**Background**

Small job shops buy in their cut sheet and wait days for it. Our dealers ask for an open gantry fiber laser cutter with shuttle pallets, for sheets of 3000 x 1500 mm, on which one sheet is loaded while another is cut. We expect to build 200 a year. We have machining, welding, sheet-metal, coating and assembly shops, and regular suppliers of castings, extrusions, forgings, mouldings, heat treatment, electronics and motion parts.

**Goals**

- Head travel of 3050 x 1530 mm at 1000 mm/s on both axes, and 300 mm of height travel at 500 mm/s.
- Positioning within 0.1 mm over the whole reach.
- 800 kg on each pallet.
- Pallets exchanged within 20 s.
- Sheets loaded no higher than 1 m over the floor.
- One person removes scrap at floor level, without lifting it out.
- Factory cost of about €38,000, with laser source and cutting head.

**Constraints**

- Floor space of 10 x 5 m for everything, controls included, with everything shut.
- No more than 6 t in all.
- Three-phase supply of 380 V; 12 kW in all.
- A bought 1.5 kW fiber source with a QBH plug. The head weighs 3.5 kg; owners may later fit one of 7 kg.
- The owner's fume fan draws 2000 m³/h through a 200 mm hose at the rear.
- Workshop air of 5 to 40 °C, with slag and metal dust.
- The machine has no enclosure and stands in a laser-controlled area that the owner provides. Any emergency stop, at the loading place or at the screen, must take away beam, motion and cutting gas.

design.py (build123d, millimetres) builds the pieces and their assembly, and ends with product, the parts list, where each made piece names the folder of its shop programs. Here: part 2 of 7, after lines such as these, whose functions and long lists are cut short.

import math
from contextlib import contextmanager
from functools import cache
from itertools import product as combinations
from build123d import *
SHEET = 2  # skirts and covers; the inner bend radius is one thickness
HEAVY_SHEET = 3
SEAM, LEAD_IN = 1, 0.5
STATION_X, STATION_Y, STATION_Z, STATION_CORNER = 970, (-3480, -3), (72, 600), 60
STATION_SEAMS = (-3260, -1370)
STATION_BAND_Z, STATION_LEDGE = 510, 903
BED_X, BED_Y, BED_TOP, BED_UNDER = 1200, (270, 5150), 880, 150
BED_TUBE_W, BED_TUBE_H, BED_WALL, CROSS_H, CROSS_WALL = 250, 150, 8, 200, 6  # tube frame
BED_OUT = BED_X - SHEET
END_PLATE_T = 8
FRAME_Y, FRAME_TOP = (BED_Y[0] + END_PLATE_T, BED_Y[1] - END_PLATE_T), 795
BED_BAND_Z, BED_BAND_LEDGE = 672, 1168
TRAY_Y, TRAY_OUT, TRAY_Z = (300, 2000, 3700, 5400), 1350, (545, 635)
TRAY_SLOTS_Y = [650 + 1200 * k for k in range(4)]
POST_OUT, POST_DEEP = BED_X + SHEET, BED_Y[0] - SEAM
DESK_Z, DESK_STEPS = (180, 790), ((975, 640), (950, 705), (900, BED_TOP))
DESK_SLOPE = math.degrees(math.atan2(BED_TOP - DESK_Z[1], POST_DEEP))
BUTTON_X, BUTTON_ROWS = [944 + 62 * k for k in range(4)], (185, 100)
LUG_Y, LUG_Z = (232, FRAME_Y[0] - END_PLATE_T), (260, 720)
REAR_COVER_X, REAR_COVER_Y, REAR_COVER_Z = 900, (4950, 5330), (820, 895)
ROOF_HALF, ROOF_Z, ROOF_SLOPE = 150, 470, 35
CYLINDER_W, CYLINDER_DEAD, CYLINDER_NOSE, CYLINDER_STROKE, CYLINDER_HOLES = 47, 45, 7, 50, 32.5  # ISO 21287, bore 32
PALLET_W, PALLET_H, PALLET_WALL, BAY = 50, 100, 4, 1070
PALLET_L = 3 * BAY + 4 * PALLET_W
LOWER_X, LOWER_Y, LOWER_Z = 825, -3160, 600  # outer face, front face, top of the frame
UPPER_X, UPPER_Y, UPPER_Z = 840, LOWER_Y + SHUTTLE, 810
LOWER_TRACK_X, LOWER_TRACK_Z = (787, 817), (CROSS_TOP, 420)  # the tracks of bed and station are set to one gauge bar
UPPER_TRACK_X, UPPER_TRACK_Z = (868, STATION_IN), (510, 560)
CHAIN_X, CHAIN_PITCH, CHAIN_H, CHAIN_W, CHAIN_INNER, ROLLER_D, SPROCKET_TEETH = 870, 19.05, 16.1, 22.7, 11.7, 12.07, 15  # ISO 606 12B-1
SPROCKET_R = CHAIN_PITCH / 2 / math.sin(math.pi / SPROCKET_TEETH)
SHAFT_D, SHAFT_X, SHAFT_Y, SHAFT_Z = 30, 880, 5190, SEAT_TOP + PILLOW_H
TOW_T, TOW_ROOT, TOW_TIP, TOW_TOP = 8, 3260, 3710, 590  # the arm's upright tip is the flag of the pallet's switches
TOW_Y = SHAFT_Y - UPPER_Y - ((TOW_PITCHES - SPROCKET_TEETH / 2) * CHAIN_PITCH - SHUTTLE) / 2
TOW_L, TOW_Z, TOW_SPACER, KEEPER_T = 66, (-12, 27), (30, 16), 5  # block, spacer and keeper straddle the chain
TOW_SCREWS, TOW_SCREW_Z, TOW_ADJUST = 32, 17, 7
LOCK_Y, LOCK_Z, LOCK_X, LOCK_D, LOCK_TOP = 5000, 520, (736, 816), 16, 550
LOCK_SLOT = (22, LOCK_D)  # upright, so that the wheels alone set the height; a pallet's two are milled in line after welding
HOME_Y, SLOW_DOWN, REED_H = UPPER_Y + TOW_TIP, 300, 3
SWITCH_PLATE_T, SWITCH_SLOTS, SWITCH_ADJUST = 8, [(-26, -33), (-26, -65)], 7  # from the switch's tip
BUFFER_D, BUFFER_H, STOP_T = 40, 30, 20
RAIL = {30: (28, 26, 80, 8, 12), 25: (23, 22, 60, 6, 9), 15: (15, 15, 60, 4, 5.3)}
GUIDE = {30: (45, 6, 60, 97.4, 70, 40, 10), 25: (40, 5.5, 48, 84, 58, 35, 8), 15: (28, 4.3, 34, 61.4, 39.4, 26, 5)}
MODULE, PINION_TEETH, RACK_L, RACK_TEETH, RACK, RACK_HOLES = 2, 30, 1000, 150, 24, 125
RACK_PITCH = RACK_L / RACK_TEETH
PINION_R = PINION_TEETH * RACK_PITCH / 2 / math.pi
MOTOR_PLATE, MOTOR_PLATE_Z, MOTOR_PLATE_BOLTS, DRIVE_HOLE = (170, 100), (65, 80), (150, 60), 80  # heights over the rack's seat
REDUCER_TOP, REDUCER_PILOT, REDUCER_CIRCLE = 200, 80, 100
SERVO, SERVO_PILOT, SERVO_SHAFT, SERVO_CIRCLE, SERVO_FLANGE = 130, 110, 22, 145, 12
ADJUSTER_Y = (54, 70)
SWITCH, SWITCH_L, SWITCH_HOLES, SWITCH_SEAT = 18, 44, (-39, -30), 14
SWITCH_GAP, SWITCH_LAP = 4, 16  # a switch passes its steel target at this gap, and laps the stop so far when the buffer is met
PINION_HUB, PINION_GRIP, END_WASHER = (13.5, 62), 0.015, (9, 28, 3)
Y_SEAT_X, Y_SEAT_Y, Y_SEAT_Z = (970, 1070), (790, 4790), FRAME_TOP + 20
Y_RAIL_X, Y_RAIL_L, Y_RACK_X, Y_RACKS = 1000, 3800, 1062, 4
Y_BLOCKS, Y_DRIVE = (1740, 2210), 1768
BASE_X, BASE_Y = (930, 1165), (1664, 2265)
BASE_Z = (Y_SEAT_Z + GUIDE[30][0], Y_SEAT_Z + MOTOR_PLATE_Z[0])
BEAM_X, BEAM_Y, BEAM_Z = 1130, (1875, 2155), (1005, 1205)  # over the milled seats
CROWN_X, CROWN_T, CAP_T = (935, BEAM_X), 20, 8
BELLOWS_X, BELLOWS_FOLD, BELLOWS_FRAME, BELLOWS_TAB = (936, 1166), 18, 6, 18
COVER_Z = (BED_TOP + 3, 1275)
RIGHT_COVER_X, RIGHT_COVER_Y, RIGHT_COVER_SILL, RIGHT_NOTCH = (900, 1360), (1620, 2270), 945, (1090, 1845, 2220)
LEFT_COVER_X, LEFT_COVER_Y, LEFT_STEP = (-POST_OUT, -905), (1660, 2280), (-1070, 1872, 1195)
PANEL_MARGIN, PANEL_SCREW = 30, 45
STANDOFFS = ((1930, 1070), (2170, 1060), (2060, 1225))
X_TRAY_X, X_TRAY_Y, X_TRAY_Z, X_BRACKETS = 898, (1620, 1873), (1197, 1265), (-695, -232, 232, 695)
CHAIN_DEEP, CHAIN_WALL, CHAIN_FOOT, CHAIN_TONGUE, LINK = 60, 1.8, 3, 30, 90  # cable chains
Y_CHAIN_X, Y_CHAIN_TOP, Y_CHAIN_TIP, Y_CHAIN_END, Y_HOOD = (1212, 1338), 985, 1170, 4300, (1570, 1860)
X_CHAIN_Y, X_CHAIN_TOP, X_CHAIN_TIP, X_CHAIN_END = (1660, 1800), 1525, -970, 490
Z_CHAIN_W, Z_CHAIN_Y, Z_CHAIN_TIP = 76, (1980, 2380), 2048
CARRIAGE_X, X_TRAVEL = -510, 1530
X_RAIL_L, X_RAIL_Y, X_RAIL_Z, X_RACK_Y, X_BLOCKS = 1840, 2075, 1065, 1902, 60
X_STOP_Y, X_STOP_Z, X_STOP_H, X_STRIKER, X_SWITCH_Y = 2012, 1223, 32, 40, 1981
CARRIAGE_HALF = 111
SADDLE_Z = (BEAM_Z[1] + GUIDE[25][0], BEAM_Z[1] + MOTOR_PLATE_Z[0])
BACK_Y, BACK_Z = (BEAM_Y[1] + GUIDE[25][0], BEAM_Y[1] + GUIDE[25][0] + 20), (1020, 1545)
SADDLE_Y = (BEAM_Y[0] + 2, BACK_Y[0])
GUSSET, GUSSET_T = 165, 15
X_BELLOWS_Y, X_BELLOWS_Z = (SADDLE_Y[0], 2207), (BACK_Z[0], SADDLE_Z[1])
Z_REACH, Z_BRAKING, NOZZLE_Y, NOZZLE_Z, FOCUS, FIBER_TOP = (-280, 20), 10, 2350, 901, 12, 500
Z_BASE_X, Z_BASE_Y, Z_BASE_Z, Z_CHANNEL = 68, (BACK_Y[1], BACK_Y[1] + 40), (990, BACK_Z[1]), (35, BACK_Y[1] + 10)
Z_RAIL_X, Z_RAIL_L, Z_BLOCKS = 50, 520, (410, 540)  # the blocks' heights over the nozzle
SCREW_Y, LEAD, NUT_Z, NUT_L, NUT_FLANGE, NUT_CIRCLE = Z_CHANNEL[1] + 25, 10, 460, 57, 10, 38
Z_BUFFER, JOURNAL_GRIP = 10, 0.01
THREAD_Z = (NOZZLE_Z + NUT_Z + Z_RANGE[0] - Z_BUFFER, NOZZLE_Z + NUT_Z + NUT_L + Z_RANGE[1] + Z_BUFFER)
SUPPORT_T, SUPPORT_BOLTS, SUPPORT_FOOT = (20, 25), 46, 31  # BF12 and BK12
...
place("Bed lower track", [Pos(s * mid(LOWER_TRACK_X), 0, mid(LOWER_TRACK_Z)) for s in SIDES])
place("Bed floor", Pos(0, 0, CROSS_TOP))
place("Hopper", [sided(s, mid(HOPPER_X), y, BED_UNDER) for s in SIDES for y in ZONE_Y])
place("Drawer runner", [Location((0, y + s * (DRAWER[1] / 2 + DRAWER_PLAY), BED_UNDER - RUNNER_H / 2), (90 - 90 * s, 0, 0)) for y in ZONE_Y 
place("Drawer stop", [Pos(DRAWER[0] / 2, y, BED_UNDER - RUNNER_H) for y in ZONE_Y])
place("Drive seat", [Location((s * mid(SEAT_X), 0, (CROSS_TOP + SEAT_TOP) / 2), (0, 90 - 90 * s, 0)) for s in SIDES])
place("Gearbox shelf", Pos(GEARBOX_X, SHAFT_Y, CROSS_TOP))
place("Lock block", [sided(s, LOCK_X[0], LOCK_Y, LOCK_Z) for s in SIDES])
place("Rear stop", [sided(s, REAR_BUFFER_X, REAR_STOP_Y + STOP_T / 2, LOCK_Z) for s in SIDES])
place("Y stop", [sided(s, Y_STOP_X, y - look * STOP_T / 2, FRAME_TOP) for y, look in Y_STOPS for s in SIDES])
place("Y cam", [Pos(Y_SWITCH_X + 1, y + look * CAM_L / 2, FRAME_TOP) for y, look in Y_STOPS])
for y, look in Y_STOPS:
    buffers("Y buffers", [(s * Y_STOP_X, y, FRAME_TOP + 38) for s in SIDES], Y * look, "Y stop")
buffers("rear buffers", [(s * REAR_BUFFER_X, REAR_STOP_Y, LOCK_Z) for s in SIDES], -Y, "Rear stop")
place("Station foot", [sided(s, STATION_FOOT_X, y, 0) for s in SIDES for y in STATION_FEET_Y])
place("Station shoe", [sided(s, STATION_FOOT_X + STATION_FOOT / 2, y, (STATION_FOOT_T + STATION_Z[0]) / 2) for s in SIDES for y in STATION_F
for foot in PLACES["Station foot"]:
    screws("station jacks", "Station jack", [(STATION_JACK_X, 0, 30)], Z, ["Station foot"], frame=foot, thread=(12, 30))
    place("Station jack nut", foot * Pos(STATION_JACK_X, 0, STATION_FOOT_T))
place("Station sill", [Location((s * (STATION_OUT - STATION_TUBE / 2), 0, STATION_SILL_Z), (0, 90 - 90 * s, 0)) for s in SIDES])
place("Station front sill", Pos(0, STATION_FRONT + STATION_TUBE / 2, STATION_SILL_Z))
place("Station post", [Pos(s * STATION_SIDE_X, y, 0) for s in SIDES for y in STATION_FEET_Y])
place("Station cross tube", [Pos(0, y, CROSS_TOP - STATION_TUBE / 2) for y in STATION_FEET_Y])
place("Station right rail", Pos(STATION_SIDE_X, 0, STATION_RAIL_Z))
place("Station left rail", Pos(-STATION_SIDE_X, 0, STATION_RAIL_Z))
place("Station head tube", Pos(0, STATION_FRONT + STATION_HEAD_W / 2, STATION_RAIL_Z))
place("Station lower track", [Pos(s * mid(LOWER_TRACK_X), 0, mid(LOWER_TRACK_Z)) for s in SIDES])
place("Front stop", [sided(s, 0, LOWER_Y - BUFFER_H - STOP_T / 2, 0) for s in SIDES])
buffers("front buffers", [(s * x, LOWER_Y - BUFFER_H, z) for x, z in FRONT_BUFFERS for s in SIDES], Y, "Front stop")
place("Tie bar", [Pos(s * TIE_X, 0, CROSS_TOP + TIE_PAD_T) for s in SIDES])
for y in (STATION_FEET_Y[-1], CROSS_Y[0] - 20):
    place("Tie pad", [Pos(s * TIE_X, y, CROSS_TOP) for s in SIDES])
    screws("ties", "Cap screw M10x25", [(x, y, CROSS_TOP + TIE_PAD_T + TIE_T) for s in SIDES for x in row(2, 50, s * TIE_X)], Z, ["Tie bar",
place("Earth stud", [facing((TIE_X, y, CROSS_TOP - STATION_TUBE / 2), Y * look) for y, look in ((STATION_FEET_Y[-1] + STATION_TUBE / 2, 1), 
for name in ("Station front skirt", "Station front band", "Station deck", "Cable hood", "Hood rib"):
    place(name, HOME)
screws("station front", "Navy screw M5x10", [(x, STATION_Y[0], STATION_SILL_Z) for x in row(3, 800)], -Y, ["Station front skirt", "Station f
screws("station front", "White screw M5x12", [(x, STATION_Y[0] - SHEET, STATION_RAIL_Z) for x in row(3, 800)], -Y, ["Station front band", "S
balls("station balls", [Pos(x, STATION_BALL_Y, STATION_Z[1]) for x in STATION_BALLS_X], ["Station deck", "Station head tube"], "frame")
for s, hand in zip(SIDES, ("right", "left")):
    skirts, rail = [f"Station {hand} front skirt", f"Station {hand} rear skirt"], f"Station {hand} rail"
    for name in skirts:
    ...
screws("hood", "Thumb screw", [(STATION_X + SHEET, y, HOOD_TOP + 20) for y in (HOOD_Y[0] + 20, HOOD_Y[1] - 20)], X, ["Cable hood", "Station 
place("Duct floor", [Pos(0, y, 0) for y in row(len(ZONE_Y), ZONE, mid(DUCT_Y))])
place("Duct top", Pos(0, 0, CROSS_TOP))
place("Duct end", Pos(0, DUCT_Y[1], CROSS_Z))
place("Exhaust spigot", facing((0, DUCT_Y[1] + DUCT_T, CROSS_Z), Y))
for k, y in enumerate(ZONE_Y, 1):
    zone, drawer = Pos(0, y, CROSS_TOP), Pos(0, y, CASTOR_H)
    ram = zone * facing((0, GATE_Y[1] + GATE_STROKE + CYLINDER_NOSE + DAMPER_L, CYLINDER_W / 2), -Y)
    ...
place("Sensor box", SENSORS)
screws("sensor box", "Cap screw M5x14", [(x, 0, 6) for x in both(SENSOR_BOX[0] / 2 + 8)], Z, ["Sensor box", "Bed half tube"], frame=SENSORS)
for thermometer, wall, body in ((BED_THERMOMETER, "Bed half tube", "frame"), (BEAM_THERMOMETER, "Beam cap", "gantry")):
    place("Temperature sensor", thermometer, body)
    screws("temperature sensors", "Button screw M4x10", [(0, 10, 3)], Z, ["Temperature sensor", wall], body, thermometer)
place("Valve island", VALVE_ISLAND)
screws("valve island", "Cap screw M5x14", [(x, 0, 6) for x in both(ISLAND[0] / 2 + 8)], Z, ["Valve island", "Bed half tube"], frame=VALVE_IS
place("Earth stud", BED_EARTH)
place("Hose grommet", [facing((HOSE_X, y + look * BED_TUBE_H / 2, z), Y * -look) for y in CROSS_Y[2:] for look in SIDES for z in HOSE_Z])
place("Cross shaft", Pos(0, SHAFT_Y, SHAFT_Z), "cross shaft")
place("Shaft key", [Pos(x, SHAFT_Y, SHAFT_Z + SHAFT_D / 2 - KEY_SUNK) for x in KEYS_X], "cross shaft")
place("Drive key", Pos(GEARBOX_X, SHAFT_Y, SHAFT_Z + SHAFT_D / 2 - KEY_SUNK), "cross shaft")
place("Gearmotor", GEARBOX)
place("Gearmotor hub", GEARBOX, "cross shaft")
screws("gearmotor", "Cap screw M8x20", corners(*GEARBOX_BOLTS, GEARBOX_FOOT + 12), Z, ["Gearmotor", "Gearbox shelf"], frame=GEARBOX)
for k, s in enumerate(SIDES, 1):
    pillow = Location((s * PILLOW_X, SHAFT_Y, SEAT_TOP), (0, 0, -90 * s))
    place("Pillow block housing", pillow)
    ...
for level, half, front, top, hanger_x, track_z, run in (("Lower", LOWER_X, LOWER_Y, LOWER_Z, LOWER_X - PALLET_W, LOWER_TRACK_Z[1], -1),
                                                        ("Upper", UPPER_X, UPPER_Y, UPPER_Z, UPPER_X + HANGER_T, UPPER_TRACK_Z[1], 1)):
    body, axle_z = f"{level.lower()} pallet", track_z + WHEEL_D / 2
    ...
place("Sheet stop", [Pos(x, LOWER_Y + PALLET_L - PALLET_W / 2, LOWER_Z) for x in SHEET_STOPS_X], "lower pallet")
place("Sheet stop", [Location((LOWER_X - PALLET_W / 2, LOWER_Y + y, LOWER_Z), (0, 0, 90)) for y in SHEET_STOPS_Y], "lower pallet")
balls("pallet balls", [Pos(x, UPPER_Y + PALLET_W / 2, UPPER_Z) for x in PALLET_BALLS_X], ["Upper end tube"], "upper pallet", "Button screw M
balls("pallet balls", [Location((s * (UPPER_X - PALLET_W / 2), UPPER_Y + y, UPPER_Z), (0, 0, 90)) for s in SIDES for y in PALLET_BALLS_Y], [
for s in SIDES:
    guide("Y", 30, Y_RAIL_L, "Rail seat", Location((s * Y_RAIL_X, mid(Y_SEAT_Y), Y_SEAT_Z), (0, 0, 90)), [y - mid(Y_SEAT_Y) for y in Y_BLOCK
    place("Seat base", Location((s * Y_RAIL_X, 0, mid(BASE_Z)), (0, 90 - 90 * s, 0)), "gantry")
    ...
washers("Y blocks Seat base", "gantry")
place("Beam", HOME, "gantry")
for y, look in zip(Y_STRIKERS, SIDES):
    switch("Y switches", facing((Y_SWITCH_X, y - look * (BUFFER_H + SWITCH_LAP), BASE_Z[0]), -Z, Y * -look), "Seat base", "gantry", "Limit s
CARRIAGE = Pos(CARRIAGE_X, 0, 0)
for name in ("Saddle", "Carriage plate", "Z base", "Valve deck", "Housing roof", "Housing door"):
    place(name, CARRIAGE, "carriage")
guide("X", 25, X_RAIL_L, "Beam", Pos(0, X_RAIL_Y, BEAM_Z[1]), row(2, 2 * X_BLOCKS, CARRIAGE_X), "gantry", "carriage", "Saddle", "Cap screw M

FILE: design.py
guide("X", 25, X_RAIL_L, "Beam", facing((0, BEAM_Y[1], X_RAIL_Z), Y), row(2, 2 * X_BLOCKS, CARRIAGE_X), "gantry", "carriage", "Carriage plate", "Cap screw M6x20", 13, True)
screws("carriage plate", "Cap screw M8x25", [(x, BACK_Y[0] + 11, mid(SADDLE_Z)) for x in row(4, 50)], Y, ["Carriage plate", "Saddle"], "carriage", CARRIAGE, True)
place("X striker", CARRIAGE * Pos(0, X_STOP_Y, SADDLE_Z[0]), "carriage")
screws("X striker", "Cap screw M8x40", [(x, X_STOP_Y + 6, SADDLE_Z[1]) for x in both(25)], Z, ["Saddle", "X striker"], "carriage", CARRIAGE)
for s in SIDES:
    x = s * (CARRIAGE_HALF - GUSSET_T / 2)
    place("Carriage gusset", CARRIAGE * Pos(x, BACK_Y[0], SADDLE_Z[1]), "carriage")
    screws("gussets below", "Cap screw M6x30", [(x, BACK_Y[0] - y, SADDLE_Z[0] + 7) for y in (40, 145)], -Z, ["Saddle", "Carriage gusset"], "carriage", CARRIAGE, True)
    screws("carriage plate", "Cap screw M6x25", [(x, BACK_Y[0] + 13, SADDLE_Z[1] + z) for z in (40, 145)], Y, ["Carriage plate", "Carriage gusset"], "carriage", CARRIAGE, True)
    switch("X switches", CARRIAGE * facing((s * (X_STRIKER + BUFFER_H + SWITCH_LAP), X_SWITCH_Y, SADDLE_Z[0]), -Z, X * s), "Saddle", "carriage", "Limit switch")

# Rack drives: x runs along the rack, y away from its teeth
DRIVES = {"right": Location((Y_RACK_X + PINION_R, Y_DRIVE, Y_SEAT_Z), (0, 0, -90)), "left": Location((-Y_RACK_X - PINION_R, Y_DRIVE, Y_SEAT_Z), (0, 0, 90)),
          "cross": Pos(CARRIAGE_X, X_RACK_Y + PINION_R, BEAM_Z[1])}
for name, line, count, seat, fixed, plate, body, axis in (("right", Y_DRIVE - mid(Y_SEAT_Y), Y_RACKS, "Rail seat", "frame", "Seat base", "gantry", "Y"),
                                                          ("left", mid(Y_SEAT_Y) - Y_DRIVE, Y_RACKS, "Rail seat", "frame", "Seat base", "gantry", "Y"),
                                                          ("cross", -CARRIAGE_X, 2, "Beam", "gantry", "Saddle", "carriage", "X")):
    drive = DRIVES[name]
    for x in row(count, RACK_L, line):
        place("Rack", drive * Pos(x, -PINION_R, 0), fixed)
        screws(f"{axis} racks", "Cap screw M6x30", [(u, -PINION_R - 13, RACK - 7) for u in row(RACK_L // RACK_HOLES, RACK_HOLES, x)], Z, [seat], fixed, drive)
    meshed = drive * Rot(0, 0, math.degrees(line % RACK_PITCH / PINION_R))
    for piece in ("Pinion", "Reducer output"):
        place(piece, meshed, f"{name} pinion")
    place("End washer", meshed * Pos(0, 0, PINION_HUB[0] - END_WASHER[2]), f"{name} pinion")
    screws(f"{name} pinion", "Cap screw M8x20", [(0, 0, PINION_HUB[0] - END_WASHER[2])], -Z, ["Reducer output"], f"{name} pinion", meshed)
    for piece in ("Motor plate", "Reducer housing", "Adjusting block"):
        place(piece, drive, body)
    place("Reducer sun", drive, f"{name} rotor")
    place(f"{axis} motor", drive * Pos(0, 0, REDUCER_TOP), body)
    place(f"{axis} rotor", drive * Pos(0, 0, REDUCER_TOP), f"{name} rotor")
    screws(f"{name} reducer", "Cap screw M6x20", on_circle(REDUCER_CIRCLE, MOTOR_PLATE_Z[0] + 7), -Z, ["Motor plate", "Reducer housing"], body, drive, True)
    screws(f"{name} motor", "Cap screw M8x25", on_circle(SERVO_CIRCLE, REDUCER_TOP + SERVO_FLANGE), Z, ["Reducer housing"], body, drive)
    screws(f"{name} plate", "Cap screw M8x30", corners(*MOTOR_PLATE_BOLTS, MOTOR_PLATE_Z[1] + WASHER[2]), Z, [plate], body, drive)
    washers(f"{name} plate", body)
    screws(f"{name} adjuster", "Cap screw M6x30", [(x, mid(ADJUSTER_Y), MOTOR_PLATE_Z[0] + 16) for x in both(20)], Z, ["Adjusting block", plate], body, drive)
    screws(f"{name} mesh", "Set screw M8x20", [(0, ADJUSTER_Y[1], MOTOR_PLATE_Z[0] + 8)], Y, ["Adjusting block"], body, drive)

# Z axis and head
SCREW = CARRIAGE * Pos(0, SCREW_Y, 0)
HEAD = CARRIAGE * Pos(0, NOZZLE_Y, NOZZLE_Z)
Z_RAIL_Z = Z_BASE_Z[0] + Z_RAIL_L / 2
screws("Z base", "Cap screw M6x16", [(x, Z_BASE_Y[0] + 3.5, z) for x in both(20) for z in (1120, 1310, 1420)], Y, ["Z base", "Carriage plate"], "carriage", CARRIAGE, True)
for s in SIDES:
    guide("Z", 15, Z_RAIL_L, "Z base", CARRIAGE * facing((s * Z_RAIL_X, Z_BASE_Y[1], Z_RAIL_Z), Y, Z), [NOZZLE_Z + z - Z_RAIL_Z for z in Z_BLOCKS], "carriage", "Z slide", "Head plate", "Cap screw M4x16", size(SLIDE_Y))
for end, z, thick, look in zip(("Floating", "Fixed"), THREAD_Z, SUPPORT_T, (-1, 1)):
    place(f"{end} support", SCREW * Pos(0, 0, z + look * thick / 2), "carriage")
    place(f"{end} bearing", SCREW * Pos(0, 0, z + look * thick / 2), "ball screw")
    place("Z buffer", SCREW * Pos(0, 0, z - look * Z_BUFFER / 2), "carriage")
    screws("supports", "Cap screw M5x40", [(x, Z_CHANNEL[1] + SUPPORT_FOOT, z + look * thick / 2) for x in both(SUPPORT_BOLTS / 2)], Y, [f"{end} support", "Z base"], "carriage", CARRIAGE)
place("Ball screw", SCREW * Pos(0, 0, THREAD_Z[1]), "ball screw")
place("Bearing nut", SCREW * Pos(0, 0, THREAD_Z[1] + SUPPORT_T[1]), "ball screw")
place("Coupling", SCREW * Pos(0, 0, Z_MOTOR_Z - 35), "ball screw")
place("Z rotor", SCREW * Pos(0, 0, Z_MOTOR_Z), "ball screw")
place("Z motor", SCREW * Pos(0, 0, Z_MOTOR_Z), "carriage")
place("Z motor plate", SCREW * Pos(0, 0, Z_BASE_Z[1]), "carriage")
screws("Z motor plate", "Cap screw M8x30", [(x, mid(Z_BASE_Y) - 6, Z_MOTOR_Z) for x in both(Z_RAIL_X)], Z, ["Z motor plate", "Z base"], "carriage", CARRIAGE)
screws("Z motor", "Cap screw M5x20", on_circle(Z_CIRCLE, Z_MOTOR_Z + 7), Z, ["Z motor plate"], "carriage", SCREW)
NUT = SCREW * Pos(0, 0, NOZZLE_Z + NUT_Z)
place("Ball nut", NUT, "Z slide")
place("Nut housing", NUT * Pos(0, 0, NUT_FLANGE), "Z slide")
screws("ball nut", "Cap screw M5x20", on_circle(NUT_CIRCLE), -Z, ["Ball nut", "Nut housing"], "Z slide", NUT)
place("Head plate", CARRIAGE * Pos(0, 0, NOZZLE_Z), "Z slide")
screws("nut housing", "Cap screw M6x20", [(x, SLIDE_Y[1] - SCREW_Y, NUT_FLANGE + z) for x in both(18) for z in (12, 34)], Y, ["Head plate", "Nut housing"], "Z slide", NUT)
HEAD_PARTS = ("Head body", "Collimator", "Window drawer", "Sensor body", "Lock ring", "Ceramic ring", "Nozzle")
for name in (*HEAD_PARTS, "Fiber plug"):
    place(name, HEAD, "Z slide")
place("Focus lens", HEAD, "focus lens")
screws("head", "Cap screw M6x30", [(x, SLIDE_Y[1] + HEAD_PLATE[1], NOZZLE_Z + HEAD_BOLTS[2] + z) for x, z, _ in corners(*HEAD_BOLTS[:2])], Y, ["Head body", "Head plate"], "Z slide", CARRIAGE)
switch("Z switch", CARRIAGE * facing((Z_BASE_X, SLIDE_Y[0] - SHEET - SWITCH_GAP, NOZZLE_Z + SLIDE_Z[1] + Z_REACH[1] + SWITCH / 2 - SWITCH_LAP), X, Y), "Z base", "carriage")
FLAG = CARRIAGE * Pos(Z_BASE_X, SLIDE_Y[0], NOZZLE_Z + SLIDE_Z[1])
place("Z flag", FLAG, "Z slide")
screws("Z flag", "Button screw M4x10", [(6, -SHEET, z - Z_FLAG[1]) for z in (8, 26)], -Y, ["Z flag", "Head plate"], "Z slide", FLAG)
for x, turn, seats in ((LOWER_X - SWITCH_GAP, 0, (("Lock block", LOCK_TOP), ("Bed lower track", LOWER_TRACK_Z[1]))),
                       (UPPER_X + TOW_T + SWITCH_GAP, 180, [("Bed upper track", UPPER_TRACK_Z[1])] * 2)):
    for y, (seat, z) in zip((HOME_Y, HOME_Y - SLOW_DOWN), seats):  # each pallet has a home switch and a slow-down switch
        plate = Location((x, y, z + SWITCH_PLATE_T / 2), (0, turn, 0))
        place("Switch plate", plate)
        screws("switch plates", "Cap screw M6x20", [point(plate, at) + Z * SWITCH_PLATE_T / 2 for at in SWITCH_SLOTS], Z, [seat])
        switch("pallet switches", Location((x, y, z + SWITCH_PLATE_T), (0, 0, turn)), "Switch plate", "frame")

# Carriage housing
screws("deck", "Cap screw M6x16", [(x, SADDLE_Y[0] + 16, SADDLE_Z[1] + HEAVY_SHEET) for x in both(98)], Z, ["Valve deck", "Saddle"], "carriage", CARRIAGE)
VALVE = CARRIAGE * facing((mid(VALVE_CAP[0]), DECK_Y + HEAVY_SHEET, VALVE_Z), Y, -X)
place("Gas valve", VALVE, "carriage")
screws("valve", "Cap screw M5x10", [(0, y, 3) for y in both(80)], Z, ["Gas valve", "Valve deck"], "carriage", VALVE, nut=2 * HEAVY_SHEET)
board("carriage board", CARRIAGE * facing((0, DECK_Y + HEAVY_SHEET, BOARD_Z), Y, -X), "Valve deck", "carriage")
for s, hand in zip(SIDES, ("right", "left")):
    place(f"Housing {hand} side", CARRIAGE * Pos(s * (HOUSING_X - SHEET / 2), 0, 0), "carriage")
    screws("housing", "Navy screw M6x12", [(s * HOUSING_X, BACK_Y[0] - y, SADDLE_Z[1] + z) for y, z in ((120, 25), (25, 120), (65, 25))], X * s, [f"Housing {hand} side", "Carriage gusset"], "carriage", CARRIAGE)
    screws("door", "Button screw M5x8", [(s * (HOUSING_X + SHEET), HOUSING_Y[1] - 20, z) for z in (1240, 1560)], X * s, ["Housing door", f"Housing {hand} side"], "carriage", CARRIAGE, nut=2 * SHEET)
for lug in [CARRIAGE * Pos(CARRIAGE_HALF, y, HOUSING_TOP - SHEET - HOUSING_LUG[2] / 2) for y in HOUSING_LUGS_Y]:  # the right side comes off for service
    place("Housing lug", lug, "carriage")
    screws("housing", "Navy screw M6x12", [(SHEET, 0, 0)], X, ["Housing right side", "Housing lug"], "carriage", lug)
for cap, (across, along, _) in (("Valve", VALVE_CAP), ("Motor", MOTOR_CAP)):
    place(f"{cap} cap", CARRIAGE * Pos(mid(across), mid(along), HOUSING_TOP), "carriage")
    place(f"{cap} cap side", [CARRIAGE * Pos(x, mid(along), HOUSING_TOP) for x in row(2, size(across) - SHEET, mid(across))], "carriage")
    screws("caps", "Button screw M4x8", corners(size(across) - 24, size(along) + 2 * CAP_FLANGE - 14, SHEET), Z, [f"{cap} cap", "Housing roof"], "carriage", PLACES[f"{cap} cap"][0], nut=2 * SHEET)

# Cable chains, bellows and covers
X_HOOD_X = CARRIAGE_X - HOUSING_X
place("X chain hood", Location((X_HOOD_X, mid(X_CHAIN_Y), X_CHAIN_TOP), (0, 0, -90)), "carriage")
place("Y chain hood", Pos(mid(Y_CHAIN_X), Y_HOOD[1], Y_CHAIN_TOP), "gantry")
place("Z chain bracket", CARRIAGE * Pos(0, Z_CHAIN_Y[0] + CHAIN_DEEP + CHAIN_FOOT, HOUSING_TOP), "carriage")
Z_CHAIN_END = NOZZLE_Z + SLIDE_Z[1]
place("Z chain block", CARRIAGE * Pos(0, SLIDE_Y[1], Z_CHAIN_END - 15), "Z slide")
place("Y cable chain", HOME)
place("X cable chain", HOME, "gantry")
place("Z cable chain", CARRIAGE, "carriage")
screws("Y chain", "Button screw M6x10", [(x, Y_CHAIN_END - 25, TRAY_Z[0]) for x in row(2, 70, mid(Y_CHAIN_X))], -Z, ["Rear chain tray", "Y cable chain"])
screws("Y chain hood", "Button screw M5x12", [(x, Y_HOOD[1] - 15, Y_CHAIN_TOP - 6) for x in row(2, 70, mid(Y_CHAIN_X))], -Z, ["Y cable chain", "Y chain hood"], "gantry", nut=6 + HEAVY_SHEET)
screws("X chain", "Button screw M6x10", [(X_CHAIN_END - 25, y, X_TRAY_Z[0]) for y in row(2, 70, mid(X_CHAIN_Y))], -Z, ["X chain tray", "X cable chain"], "gantry")
screws("X chain hood", "Button screw M5x12", [(X_HOOD_X - 15, y, X_CHAIN_TOP - 6) for y in row(2, 70, mid(X_CHAIN_Y))], -Z, ["X cable chain", "X chain hood"], "carriage", nut=6 + HEAVY_SHEET)
screws("Z chain", "Button screw M6x10", [(x, Z_CHAIN_Y[0] + CHAIN_DEEP + CHAIN_FOOT + SHEET, HOUSING_TOP + 30) for x in both(18)], Y, ["Z chain bracket", "Z cable chain"], "carriage", CARRIAGE)
screws("Z chain", "Cap screw M6x40", [(x, Z_CHAIN_Y[1] - CHAIN_DEEP + 6, Z_CHAIN_END - 15) for x in both(18)], Y, ["Z cable chain", "Z chain block", "Head plate"], "Z slide", CARRIAGE)
place("X chain tray", HOME, "gantry")
place("Tray bracket", [Pos(x, BEAM_Y[0], X_TRAY_Z[0]) for x in X_BRACKETS], "gantry")
place("Tray rib", list(PLACES["Tray bracket"]), "gantry")
screws("X tray", "Cap screw M6x12", [(x, BEAM_Y[0] - HEAVY_SHEET, z) for x in X_BRACKETS for z in (1060, 1140)], -Y, ["Tray bracket", "Beam"], "gantry")

for s, hand, wall_x in ((1, "Right", RIGHT_COVER_X[1]), (-1, "Left", POST_OUT)):
    for name in (f"{hand} cover wall", f"{hand} cover top", f"{hand} cover panel"):
        place(name, HOME, "gantry")
    place(f"{hand} bellows", HOME, "carriage")
    place(f"{hand} standoff", [facing((s * (BEAM_X + CAP_T), y, z), X * s) for y, z in STANDOFFS], "gantry")
    screws(f"{hand} standoffs", "Cap screw M6x20", [(s * BEAM_X, y, z) for y, z in STANDOFFS], X * -s, ["Beam cap", f"{hand} standoff"], "gantry")
    screws("end covers", "Navy screw M6x16", [(s * (wall_x + SHEET), y, z) for y, z in STANDOFFS], X * s, [f"{hand} cover panel", f"{hand} cover wall", f"{hand} standoff"], "gantry")
    (front, rear), low, high = (RIGHT_COVER_Y, RIGHT_COVER_SILL + 20, COVER_Z[1]) if s > 0 else (LEFT_COVER_Y, COVER_Z[0] + PANEL_SCREW, LEFT_STEP[2])
    panel = [(front + PANEL_SCREW, low), (front + PANEL_SCREW, high - PANEL_SCREW), (rear - PANEL_SCREW, low), (rear - PANEL_SCREW, COVER_Z[1] - PANEL_SCREW)]
    screws(f"{hand} panel", "Button screw M4x8", [(s * (wall_x + SHEET), y, z) for y, z in panel], X * s, [f"{hand} cover panel", f"{hand} cover wall"], "gantry", nut=2 * SHEET)
    screws("X bellows", "Button screw M5x10", [(s * (CARRIAGE_HALF - 10), y, SADDLE_Z[1] + SHEET) for y in (1935, 1995)], Z, [f"{hand} bellows", "Saddle"], "carriage", CARRIAGE)
    screws("X bellows", "Button screw M4x10", [(s * (BEAM_X + CAP_T / 2), y, X_BELLOWS_Z[1]) for y in row(2, 240, mid(X_BELLOWS_Y))], Z, [f"{hand} bellows", "Beam cap"], "gantry")
    for name, fixed_y, moving_y, look in (("Front bellows", FRAME_Y[0], BASE_Y[0], 1), ("Rear bellows", FRAME_Y[1], BASE_Y[1], -1)):
        place(name, Pos(s * mid(BELLOWS_X), 0, 0), "gantry")
        across = row(2, 160, s * mid(BELLOWS_X))
        screws("Y bellows", "Button screw M5x10", [(x, moving_y + 10 * look, BED_TOP + SHEET) for x in across], Z, [name, "Seat base"], "gantry")
        screws("Y bellows", "Button screw M4x10", [(x, fixed_y - look * END_PLATE_T / 2, BED_TOP) for x in across], Z, [name, "End plate"])
SKIRT_L, TRAYS = size(BED_Y) / 2 - SEAM, ("Front chain tray", "Middle chain tray", "Rear chain tray")
for s, skirts in ((1, ("Bed front skirt", "Bed rear skirt")), (-1, ("Bed left skirt", "Bed left skirt"))):
    for skirt, y in zip(skirts, row(2, size(BED_Y) / 2, mid(BED_Y))):
        place(skirt, sided(s, BED_OUT, y, 0))
        place("Bed band", sided(s, 0, y, 0))
        screws("bed skirts", "Navy screw M6x12", [(s * BED_X, v, BED_UNDER + 50) for v in row(3, 1170, y)], X * s, [skirt, "Bed sill"])
        screws("bed skirts", "White screw M6x12", [(s * POST_OUT, v, BED_BAND_Z + 50) for v in row(3, 1170, y)], X * s, ["Bed band", skirt, "Bed girder"])
        if s > 0:
            screws("Y tray", "Navy screw M6x12", [(POST_OUT, v, BED_BAND_Z - 7) for v in row(4, 680, y)], X, [*TRAYS, skirt, "Bed girder"])
    place("Rear cheek", Location((s * REAR_COVER_X, 0, (BED_UNDER + REAR_COVER_Z[1]) / 2), (0, 90 - 90 * s, 0)))
    screws("rear cover", "Navy screw M6x10", [(s * 980, BED_Y[1] + SHEET, z) for z in row(2, 300, (BED_UNDER + REAR_COVER_Z[1]) / 2)], Y, ["Rear cheek", "End plate"])
    screws("posts", "White screw M6x12", [(s * POST_OUT, mid(LUG_Y), z) for z in LUG_Z], X * s, ["Desk outer wall" if s > 0 else "Left post", "Post lug"])
for name in (*TRAYS, "Rear cover", "Left post", "Left post wall", "Left post cap", "Desk front", "Desk outer wall", "Desk inner wall", "Desk cheek"):
    place(name, HOME)
DESK = Location((0, 0, DESK_Z[1]), (DESK_SLOPE, 0, 0))
BUTTONS = [DESK * Pos(x, y, 0) for k, y in enumerate(BUTTON_ROWS) for x in BUTTON_X[k:]]

# Floor duct, riser and supplies
for name in ("Floor duct", "Riser cover", "Riser lid"):
    place(name, HOME)
screws("riser", "Navy screw M6x10", [(RISER_SIDE + 24, BED_Y[1] + SHEET, z) for z in (330, 560)], Y, ["Riser cover", "End plate"])
screws("riser back", "Navy screw M5x10", [(REAR_COVER_X - 24, REAR_COVER_Y[1] + SHEET, z) for z in (220, 560)], Y, ["Riser cover", "Rear cover"], nut=2 * SHEET)
screws("floor duct", "Button screw M5x10", [(RISER_SIDE + SHEET + HEAVY_SHEET, y, FLOOR_DUCT_H + 22) for y in row(2, 120, FLOOR_Y + mid(FLOOR_DUCT_U))], X, ["Floor duct", "Riser cover"], nut=SHEET + HEAVY_SHEET)
GAS_INLET, OIL_PUMP = facing((GAS_X, BED_Y[1], GAS_Z), Y, -X), facing((PUMP_X, BED_Y[1], PUMP_Z), Y, -X)
place("Gas inlet", GAS_INLET)
screws("gas inlet", "Cap screw M5x14", [(x, 0, 6) for x in both(GAS_BLOCK[0] / 2 + 8)], Z, ["Gas inlet", "End plate"], frame=GAS_INLET)
place("Oil pump", OIL_PUMP)
screws("oil pump", "Cap screw M6x10", [(x, PUMP[1] / 2 + 12, 3) for x in both(48)], Z, ["Oil pump", "End plate"], frame=OIL_PUMP)
for spot, plate, body in (*[(sided(s, Y_RAIL_X - 8, 1836, BASE_Z[1]), "Seat base", "gantry") for s in SIDES], (CARRIAGE * Pos(0, 2135, SADDLE_Z[1]), "Saddle", "carriage"),
                          (CARRIAGE * facing((0, SLIDE_Y[1], NOZZLE_Z + NUT_Z - 18), Y), "Head plate", "Z slide")):
    place("Oil distributor", spot, body)
    screws(f"oil {plate}", "Cap screw M4x30", [(x, 0, DISTRIBUTOR[2]) for x in both(DISTRIBUTOR[0] / 2 - 6)], Z, ["Oil distributor", plate], body, spot)

# Screen
SCREEN = Pos(SCREEN_X, SCREEN_Y, DESK_TRAY_Z)
SCREEN_STOP = (DESK_TRAY_X[0] + 40, 0, HEAVY_SHEET)
SOCKET_X = BED_X + SOCKET_PLATE_T + SOCKET / 2
place("Socket plate", Pos(BED_X, SCREEN_Y, BED_UNDER + BED_TUBE_H / 2))
place("Arm socket", Pos(SOCKET_X, SCREEN_Y, 0))
place("Screen arm", Pos(0, SCREEN_Y, ARM_Z))
place("Elbow", Pos(SCREEN_X, SCREEN_Y, ARM_Z))
place("Screen post", Pos(SCREEN_X, SCREEN_Y, 0))
place("Lead grommet", facing((SCREEN_X - PIPE_D / 2, SCREEN_Y, STOP_LEAD_Z), X))
place("Post plate", SCREEN)
place("Keyboard tray", SCREEN)
place("Screen stand", SCREEN * Pos(0, STAND_Y, HEAVY_SHEET))
STAND_FACE = Rot(90 + MONITOR_TILT, 0, 0) * Rot(0, 180, 0)
MONITOR_AT = PLACES["Screen stand"][0] * STAND_FACE * Pos(0, VESA_AT, 0)
place("Monitor", MONITOR_AT)
place("Keyboard", SCREEN * Pos(mid(DESK_TRAY_X), 150, HEAVY_SHEET))
screws("monitor", "Cap screw M4x16", corners(VESA, VESA, -STAND_T), -Z, ["Screen stand", "Monitor"], frame=MONITOR_AT)  # VESA 100
screws("screen", "Cap screw M8x25", corners(*SOCKET_BOLTS, SOCKET_PLATE_T), Z, ["Socket plate", "Bed rear skirt", "Bed sill"], frame=facing(PLACES["Socket plate"][0].position, X))
place("Stop button", [BUTTONS[0], SCREEN * Pos(SCREEN_STOP)])
place("Push button", BUTTONS[1:])
place("Panel nut", [at * Pos(0, 0, -SHEET) for at in BUTTONS] + [SCREEN * Pos(*SCREEN_STOP[:2], 0)])

# Cabinet
CABINET = Pos(*CABINET_AT, 0)
for name in ("Cabinet floor", "Entry grommet", "Cable comb", "Cabinet shell", "Cabinet outer wall", "Cabinet front", "Cabinet rear", "Chassis plate", "End panel", "Plug plate"):
    place(name, CABINET)
PLINTH_X, PLINTH_Y = row(2, CABINET_W - PLINTH_W, CABINET_W / 2), row(2, CABINET_D - PLINTH_W, CABINET_D / 2)
place("Plinth end", [CABINET * Pos(CABINET_W / 2, y, CASTOR_H) for y in PLINTH_Y])
place("Plinth side", [CABINET * Pos(x, CABINET_D / 2, CASTOR_H) for x in PLINTH_X])
for castor in [CABINET * Pos(x, y, CASTOR_H) for x in PLINTH_X for y in PLINTH_Y]:
    place("Castor fork", castor)
    place("Castor wheel", castor)
    screws("castors", "Cap screw M6x20", corners(CASTOR_HOLES, CASTOR_HOLES, -3), -Z, ["Castor fork", "Plinth end"], frame=castor)
EYES = [(x, y, CABINET_Z[1]) for x in EYES_X for y in EYES_Y]
place("Eye bar", [CABINET * Pos(x, 0, CABINET_Z[1] - SHEET) for x in EYES_X])
for at in EYES:
    screws("eyes", "Eye bolt", [(0, 0, 0)], Z, ["Cabinet shell", "Eye bar"], frame=CABINET * Location(at, (0, 0, 90)), thread=(16, 27))
screws("end panel", "White screw M4x10", [(x, -SHEET, z) for x in row(2, 400, mid(END_PANEL_X)) for z in (790, 1365)], -Y, ["End panel", "Cabinet front"], frame=CABINET, nut=2 * SHEET)
screws("plug plate", "White screw M4x10", [(mid(PLUG_PLATE_X) + x, -HEAVY_SHEET, mid(PLUG_PLATE_Z) + z) for x, z, _ in corners(size(PLUG_PLATE_X) - 16, size(PLUG_PLATE_Z) - 24)], -Y, ["Plug plate", "Cabinet front"], frame=CABINET, nut=HEAVY_SHEET + SHEET)
for k, z in enumerate(FANS_Z):
    plate = CABINET * facing((mid(FANS_X), -SHEET, z), -Y)
    place("Fan plate", plate)
    screws("fan plates", "White screw M4x10", corners(FAN_PLATE[0] - 20, FAN_PLATE[1] - 20, SHEET), Z, ["Fan plate", "End panel"], frame=plate, nut=2 * SHEET)
    for x in row(2, size(FANS_X)):
        place("Fan", plate * Pos(x, 0, 0))
        screws(f"fans {k}", "White screw M4x10", corners(FAN_HOLES, FAN_HOLES, SHEET)[::3], Z, ["Fan plate", "Fan"], frame=plate * Pos(x, 0, 0))
for x, long in PLUGS:
    plug = CABINET * facing((x, -HEAVY_SHEET, PLUG_Z), -Y)
    place(f"Connector {long}", plug)
    screws("connectors", "Button screw M4x8", corners(*PLUG_HOLES[long], 5), Z, [f"Connector {long}", "Plug plate"], frame=plug)
for x, d in GROMMETS:
    place(f"Grommet {d}", CABINET * facing((x, 0, GROMMET_Z), -Y))
for name, (box, spots) in DEVICES.items():
    for y, z in spots:
        at = CABINET * facing((CHASSIS_X + HEAVY_SHEET, y, z), X)
        place(name, at)
        screws("devices", "Cap screw M5x10", [(0, v, 3) for v in both(box[1] / 2 + 10)], Z, [name, "Chassis plate"], frame=at, nut=2 * HEAVY_SHEET)
CABINET_EARTH = [CABINET * facing((CHASSIS_X + HEAVY_SHEET, y, 700), X) for y in (1200, 1250)]  # one for the mains, one for the bed
place("Earth stud", CABINET_EARTH)
CABINET_BOARD = (1050, 760)
board("cabinet board", CABINET * facing((CHASSIS_X + HEAVY_SHEET, *CABINET_BOARD), X), "Chassis plate", "frame")
place("Laser source", CABINET * Pos(CABINET_W / 2, SOURCE_Y, CABINET_Z[0]))
screws("source", "Cap screw M5x10", corners(SOURCE[0] + 24, SOURCE[1] - 100, 3), Z, ["Laser source", "Cabinet floor"], frame=PLACES["Laser source"][0], nut=2 * HEAVY_SHEET)
# A door's x runs from its hinges to its lock, and its z out of the cabinet
DOOR_W, DOOR_H, MULLION, HINGE_OUT = size(DOOR_Y) / 2 - 1.5 * DOOR_GAP, size(DOOR_Z) - 2 * DOOR_GAP, 40, 6
DOORS = [CABINET * facing((x, y, mid(DOOR_Z)), X * out, Y * look) for x, out in ((0, -1), (CABINET_W, 1)) for y, look in zip(DOOR_Y, SIDES)]
LATCH_X = size(DOOR_Y) / 2 - 45
place("Mullion", [CABINET * Pos(x, mid(DOOR_Y), mid(DOOR_Z)) for x in (SHEET + 3, CABINET_W - SHEET - 3)])
DOOR_STUDS = []
for k, door in enumerate(DOORS, 1):
    place("Cabinet door", door, f"door {k}")
    DOOR_STUDS.append([place("Earth stud", door * facing((x, 300, -SHEET), -Z), body)[0] for x, body in zip(both(30), ("frame", f"door {k}"))])
    place("Hinge pin", [door * Pos(0, y, HINGE_OUT) for y in both(420)])
    place("Hinge barrel", [door * Pos(0, y, HINGE_OUT) for y in both(420)], f"door {k}")
    place("Latch body", door * Pos(LATCH_X, 0, 0), f"door {k}")
    place("Panel nut", door * Pos(LATCH_X, 0, -SHEET), f"door {k}")
    for name in ("Latch handle", "Latch cam"):
        place(name, door * Pos(LATCH_X, 0, 0), f"latch {k}")
place("Door seal", [CABINET * facing((x, mid(DOOR_Y), mid(DOOR_Z)), X * out) for x, out in ((0, -1), (CABINET_W, 1))])
PLATE_EARTH = place("Earth stud", CABINET * facing((600, 0, GROMMET_Z), Y))
AIR_INLET, MAIN_SWITCH = [CABINET * facing((x, CABINET_D, z), Y, -X) for x, z in ((CABINET_W / 2, FILTER_Z), ISOLATOR_AT)]
place("Filter mat", AIR_INLET)
place("Filter grille", AIR_INLET)
screws("filter", "White screw M4x10", corners(FILTER[0] + FILTER_RIM, FILTER[1] + FILTER_RIM, 3), Z, ["Filter grille", "Cabinet rear"], frame=AIR_INLET, nut=3 + SHEET)
place("Isolator", MAIN_SWITCH)
place("Isolator handle", MAIN_SWITCH, "isolator")
screws("isolator", "White screw M4x10", corners(ISOLATOR_HOLES, ISOLATOR_HOLES, 4), Z, ["Isolator", "Cabinet rear"], frame=MAIN_SWITCH, nut=4 + SHEET)


# ---------------------------------------------------------------- features that many pieces share
def block(x, y, z, mode=Mode.ADD):
    with Locations((mid(x), mid(y), mid(z))):
        Box(size(x), size(y), size(z), mode=mode)


def outline(points):
    """A closed sketch through the points; a third number rounds that corner."""
    with BuildSketch(mode=Mode.PRIVATE) as sketch:
        with BuildLine():
            Polyline([p[:2] for p in points], close=True)
        make_face()
        for u, v, radius in [p for p in points if len(p) > 2]:
            fillet(sketch.vertices().sort_by_distance((u, v, 0))[0], radius)
    return sketch.sketch


def rectangle(u, v, radius=0):
    return outline([(u[i], v[k], radius)[:3 if radius else 2] for i, k in ((0, 0), (1, 0), (1, 1), (0, 1))])


def circles(d, centres=((0, 0),), sides=0):
    """Circles, or polygons that measure d across their flats."""
    with BuildSketch(mode=Mode.PRIVATE) as sketch:
        with Locations(*[c[:2] for c in centres]):
            RegularPolygon(d / 2, sides, major_radius=False) if sides else Circle(d / 2)
    return sketch.sketch


def slots(length, width, centres, rotation=0):
    with BuildSketch(mode=Mode.PRIVATE) as sketch:
        with Locations(*[c[:2] for c in centres]):
            SlotOverall(length, width, rotation=rotation)
    return sketch.sketch


def prism(axis, span, sketch, mode=Mode.ADD):
    """Extrudes a sketch over a span of the axis. It is drawn in (y, z), (x, z) or (x, y)."""
    plane = {"X": Plane.YZ.offset(min(span)), "Y": Plane.XZ.offset(-max(span)), "Z": Plane.XY.offset(min(span))}[axis]
    extrude(plane * sketch, amount=size(span), dir=plane.z_dir, mode=mode)


def rod(d, span, mode=Mode.ADD, axis="Z", at=(0, 0)):
    prism(axis, span, circles(d, [at]), mode)


def turned(profile, mode=Mode.ADD):
    """Revolves a profile of (diameter, z) points about z."""
    revolve(Plane.XZ * outline([(d / 2, *rest) for d, *rest in profile]), Axis.Z, mode=mode)


def tube(axis, span, w, h, wall):
    """Cold-formed hollow section, EN 10219."""
    prism(axis, span, rectangle(both(w / 2), both(h / 2), 2 * wall))
    prism(axis, span, rectangle(both(w / 2 - wall), both(h / 2 - wall), wall), CUT)


def fold(axis, span, line, t=SHEET):
    """Sheet folded along a line of points, with the metal on its left; a third number is that bend's inner radius."""
    points = [Vector(*p[:2]) for p in line]
    runs = [(b - a).normalized() for a, b in zip(points, points[1:])]
    near, far = [], []
    for k, p in enumerate(points):
        before, after = runs[max(k - 1, 0)], runs[min(k, len(runs) - 1)]
        q = p + Z.cross(before + after) * (t / (1 + before.dot(after)))
        turn, radius = before.cross(after).Z, line[k][2] if len(line[k]) > 2 else t
        near.append((p.X, p.Y, radius + t * (turn > 0))[:3 if turn else 2])
        far.append((q.X, q.Y, radius + t * (turn < 0))[:3 if turn else 2])
    prism(axis, span, outline(near + far[::-1]))

def flange(a, b, t, length, angle=90, spread=0):
    """Bends a flange up from the edge a to b of a sheet that lies left of it on z = 0; spread widens its tip."""
    a, b = Vector(*a), Vector(*b)
    along = (b - a).normalized()
    out, bend = along.cross(Z), Axis(a + Z * 2 * t, -along)
    revolve(Face(Wire.make_polygon([a, b, b + Z * t, a + Z * t])), bend, angle)
    leaf = Face(Wire.make_polygon([a, b, b + out * length + along * spread, a + out * length - along * spread]))
    add(Solid.extrude(leaf, Z * t).rotate(bend, angle))


def pan(x, y, t, length, angle=90, spread=0):
    """A floor with four flanges and open corners."""
    block(x, y, (0, t))
    rim = [Vector(x[i], y[k]) for i, k in ((0, 0), (1, 0), (1, 1), (0, 1))]
    for a, b in zip(rim, rim[1:] + rim[:1]):
        relief = (b - a).normalized()
        flange(a + relief, b - relief, t, length, angle, spread)


def screw_holes(builder, piece, through=False, slotted=None, round_at=0):
    """Cuts the clearance holes, counterbores and tapped holes of the screws that name this piece.
    A long panel is slotted along an axis: the holes at round_at on it stay round, and locate the panel."""
    part, cutters, done = builder.part, [], set()
    TAPPED[piece] = []
    room = part.bounding_box()
    for copy in PLACES[piece]:
        for spot, d, length, kind in HOLES[piece]:
            local = copy.inverse() * spot
            at, inward = local.position, way(local, -Z)
            ends = list(zip(at, at + inward * length, room.min, room.max))
            if any(max(a, b) < low or min(a, b) > high for a, b, low, high in ends):
                continue
            depths = sorted({round((p - at).dot(inward), 3) for p, _ in part.find_intersection_points(Axis(at, inward))})
            walls = [w for w in zip(depths[::2], depths[1::2]) if w[1] > 0.01 and w[0] < length - 0.01]
            if not walls:
                continue
            enter, leave = walls[0]
            mouth, wall = at + inward * enter, leave - enter
            blind = kind == "tapped" and not (through and wall < 50) and leave > length + 4 * PITCH[d] + 0.3 * d + 2
            key = tuple(round(v, 1) + 0 for v in (mouth if blind else mouth + inward * wall / 2))
            if key in done:
                continue
            done.add(key)
            if slotted and kind == "clear" and d in PANEL_SLOT and abs(mouth.dot(slotted) - round_at) > d:
                cutters.append(Solid.extrude(Plane(mouth, x_dir=slotted, z_dir=inward) * slots(PANEL_SLOT[d], CLEARANCE[d], [(0, 0)]).face(), inward * wall))
                continue
            if kind == "tapped":
                thread = length - enter + 2 * PITCH[d] if blind else wall
                steps = [(d, thread), (d - PITCH[d], thread + 2 * PITCH[d])][:1 + blind]
                TAPPED[piece].append((mouth, inward, d, thread, blind))
            else:
                steps = [(CLINCH[d][0] if kind == "clinch" else CLEARANCE[d], wall)] + ([(COUNTERBORE[d], -enter)] if kind == "sunk" else [])
            cutters += [Solid.make_cylinder(bore / 2, deep, Plane(mouth, z_dir=inward)) for bore, deep in steps]
    add(cutters, mode=CUT)


def rail_section(rail, play=0):
    w, h = RAIL[rail][0] / 2 + play, RAIL[rail][1]
    half = [(w, -play), (w, 0.45 * h), (0.74 * w, 0.58 * h), (0.74 * w, 0.68 * h), (w, 0.8 * h), (w, h + play)]
    return outline(half + [(-u, v) for u, v in half[::-1]])


def rail_body(rail, length):
    _, height, _, screw, sink = RAIL[rail]
    holes = [(x, 0) for x in rail_holes(rail, length)]
    prism("X", both(length / 2), rail_section(rail))
    prism("Z", (0, height), circles(CLEARANCE[screw], holes), CUT)
    prism("Z", (height - sink, height), circles(COUNTERBORE[screw], holes), CUT)


def guide_body(rail):
    height, gap, width, length, steel, holes, deep = GUIDE[rail]
    block(both(steel / 2), both(width / 2), (gap, height))
    block(both(length / 2), both(width / 2 - 0.7), (gap, height - 1.5))  # end caps with wipers
    prism("X", both(length / 2), rail_section(rail, 0.1), CUT)
    prism("Z", (height - deep, height), circles(RAIL[rail][3], corners(holes, holes)), CUT)


def sprocket_disc():
    seat, tip = 0.51 * ROLLER_D, SPROCKET_R + 4.2
    rod(2 * tip, both(CHAIN_INNER / 2 - 0.3))
    with BuildSketch(mode=Mode.PRIVATE) as gaps:
        with PolarLocations(SPROCKET_R, SPROCKET_TEETH):
            Circle(seat)
            Polygon((-2, -seat + 0.4), (6, -seat - 3), (6, seat + 3), (-2, seat - 0.4), align=None)
    prism("Z", both(CHAIN_INNER), gaps.sketch, CUT)


def servo_case(frame, length, pilot, shaft, circle, screw, thick):
    """Stator, bearings and encoder of a servo that stands on its flange; the sockets look along -y."""
    h, relief = frame / 2, circle / math.sqrt(8) - screw - 1
    prism("Z", (0, thick), rectangle(both(h), both(h), 3))
    prism("Z", (thick, length), rectangle(both(h), both(relief), 2))
    prism("Z", (thick, length), rectangle(both(relief), both(h), 2))
    rod(pilot, (-3, 0))
    prism("Y", (-h - 16, -h), circles(0.2 * frame, [(x, length - 30) for x in both(0.14 * frame)]))
    prism("Z", (0, thick), circles(CLEARANCE[screw], on_circle(circle)), CUT)
    rod(shaft + 0.1, (-3, length - 20), CUT)
    rod(h + 1, (24.9, length - 49.9), CUT)


def servo_rotor(frame, length, shaft, reach):
    turned([(0, -reach), (shaft - 1, -reach), (shaft, 0.5 - reach), (shaft, 25), (frame / 2, 25), (frame / 2, length - 50), (shaft, length - 50), (shaft, length - 22), (0, length - 22)])


def cable_chain(plane, width, radius, upper, lower, inside=False):
    """An enclosed cable chain whose loop points along the plane's -x; the upper, moving run is on its +y side."""
    def hairpin(inset, mode):
        out, inner = radius - inset, radius - CHAIN_DEEP + inset
        with BuildSketch(mode=Mode.PRIVATE) as sketch:
            with BuildLine():
                for sign, run in ((1, upper), (-1, lower)):
                    Polyline((0, sign * out), (run, sign * out), (run, sign * inner), (0, sign * inner))
                for r in (out, inner):
                    ThreePointArc((0, r), (-r, 0), (0, -r))
            make_face()
        extrude(plane * sketch.sketch, amount=width / 2 - inset, both=True, mode=mode)

    line, face = radius - CHAIN_DEEP / 2, -1 if inside else 1
    hairpin(0, Mode.ADD)
    joints = [Pos(u, sign * line) for sign, run in ((1, upper), (-1, lower)) for u in range(LINK, int(run) - 60, LINK)]
    joints += [Rot(0, 0, angle) * Pos(0, line) for angle in range(15, 180, 30)]
    with Locations(*[plane.location * joint for joint in joints]):
        Box(2, CHAIN_DEEP + 4, width + 4, mode=CUT)
    hairpin(0.8, Mode.ADD)
    hairpin(CHAIN_WALL, CUT)
    with Locations(plane.location * Pos(lower - 25, -line - face * (CHAIN_DEEP / 2 + CHAIN_FOOT - 4.5))):  # the fixed end link's foot
        Box(50, 9, width - 10)
    with Locations(plane.location * Pos(upper, line + face * (CHAIN_DEEP / 2 - 3))):  # the moving end link's tongue
        Box(2 * CHAIN_TONGUE, 6, width - 10)


def bellows(axis, span, edge):
    """Pleated fabric between two end frames; edge(inset) is the line of its section."""
    def band(outer, inner):
        return edge(outer) + edge(inner)[::-1]

    first, last = min(span) + BELLOWS_FRAME, max(span) - BELLOWS_FRAME
    count = 2 * round((last - first) / 44)
    wires = []
    for k in range(count + 1):
        at, inset = first + (last - first) * k / count, BELLOWS_FOLD - 1 if k % 2 else 1
        wires.append(Wire.make_polygon([(at, u, v) if axis == "X" else (u, at, v) for u, v in band(inset, inset + 1)]))
    add(Solid.make_loft(wires, ruled=True))
    for frame in ((min(span), first), (last, max(span))):
        prism(axis, frame, outline(band(0, BELLOWS_FOLD + 2)))


def y_bellows(fixed, moving):
    half, look = size(BELLOWS_X) / 2, math.copysign(1, moving - fixed)
    bellows("Y", (fixed, moving), lambda i: [(i - half, FRAME_TOP + 2), (i - half, BED_TOP - i), (half - i, BED_TOP - i), (half - i, FRAME_TOP + 2)])
    block(both(half - 4), (moving - look * BELLOWS_FRAME, moving + look * BELLOWS_TAB), (BED_TOP, BED_TOP + SHEET))
    block(both(half - 4), (fixed, fixed - look * END_PLATE_T), (BED_TOP - SHEET, BED_TOP))


def x_bellows(side):
    (front, rear), (low, top), moving = X_BELLOWS_Y, X_BELLOWS_Z, CARRIAGE_X + side * CARRIAGE_HALF
    bellows("X", (moving, side * BEAM_X), lambda i: [(front, top - i), (rear - i, top - i), (rear - i, low)])
    block((moving + side * BELLOWS_FRAME, moving - side * BELLOWS_TAB), (1920, 2010), (top, top + SHEET))
    block((side * BEAM_X, side * (BEAM_X + CAP_T)), (front + 20, rear - 20), (top - SHEET, top))


def station_skirt(side, span):
    line = [(side * STATION_X, STATION_Z[0]), (side * STATION_X, STATION_Z[1]), (side * STATION_LEDGE, STATION_Z[1])]
    fold("Y", (span[0] + SEAM, span[1]), line[::side])


def station_nose(grow, span):
    x, y, r = STATION_X + grow, STATION_Y[0] - grow, STATION_CORNER + grow - SHEET
    fold("Z", span, [(-x, STATION_SEAMS[0]), (-x, y, r), (x, y, r), (x, STATION_SEAMS[0])])


def bed_skirt():
    block((0, SHEET), both(SKIRT_L / 2), (BED_UNDER, FRAME_TOP - 30))


def chain_tray(span):
    fold("Y", (span[0] + SEAM, span[1]), [(BED_X, BED_BAND_Z - 0.5), (BED_X, TRAY_Z[0]), (TRAY_OUT, TRAY_Z[0]), (TRAY_OUT, TRAY_Z[1])])
    prism("X", (TRAY_OUT - SHEET, TRAY_OUT), slots(140, 12, [(y, TRAY_Z[0] + 28) for y in TRAY_SLOTS_Y if span[0] < y < span[1]]), CUT)


def roof_line(half, under=0):
    """The gable over the duct, or a line that lies so far under it."""
    slope = math.radians(ROOF_SLOPE)
    ridge = ROOF_Z - under / math.cos(slope)
    return [(half, ridge - half * math.tan(slope)), (0, ridge, HEAVY_SHEET), (-half, ridge - half * math.tan(slope))]


def cylinder_barrel(stroke):
    long = CYLINDER_DEAD + stroke
    prism("Z", (0, long), rectangle(both(CYLINDER_W / 2), both(CYLINDER_W / 2), 5))
    rod(32, (12, long - 12), CUT)
    rod(12.1, (12, long), CUT)


def cylinder_piston(stroke):
    tip = CYLINDER_DEAD + stroke + CYLINDER_NOSE
    rod(31.9, (12, CYLINDER_DEAD - 12))
    rod(12, (12, tip))
    rod(8, (tip - 15, tip), CUT)


def tow_arm(top, run):
    chain, knee, root = SHAFT_Z + run * SPROCKET_R, PALLET_L + 60, (top - PALLET_H + 10, top - 10)
    low, back = chain + TOW_Z[0], [(TOW_TIP - 30, TOW_TOP, 10), (knee, root[1], 20)] * (root[1] > TOW_TOP)
    prism("X", both(TOW_T / 2), outline([(TOW_ROOT, root[0]), (knee - 30, root[0], 20), (TOW_TIP - 90, low, 10), (TOW_TIP, low), (TOW_TIP, TOW_TOP, 3), *back, (TOW_ROOT, root[1])]))
    prism("X", both(TOW_T), slots(*LOCK_SLOT, [(LOCK_Y - UPPER_Y, LOCK_Z)], 90), CUT)
    prism("X", both(TOW_T), slots(CHAIN_PITCH + 2 * TOW_ADJUST + 7, 7, [(TOW_Y, chain)]), CUT)  # room for the link's pins

def tow_cheek(span):
    """One side of the saddle over the chain: two holes take the tow link's pins, and two slots let it be set along the arm."""
    block(span, both(TOW_L / 2), TOW_Z)
    prism("X", span, circles(6, [(y, 0) for y in row(2, CHAIN_PITCH)]), CUT)
    prism("X", span, slots(CLEARANCE[8] + 2 * TOW_ADJUST, CLEARANCE[8], [(y, TOW_SCREW_Z) for y in both(TOW_SCREWS / 2)]), CUT)


def desk_wall(x, low):
    def under(y):
        slope = math.radians(DESK_SLOPE)
        return DESK_Z[1] + y * math.tan(slope) - SHEET / math.cos(slope)
    prism("X", (x, x + SHEET), outline([(SHEET, low), (POST_DEEP, low), (POST_DEEP, under(POST_DEEP)), (SHEET, under(SHEET), SHEET)]))
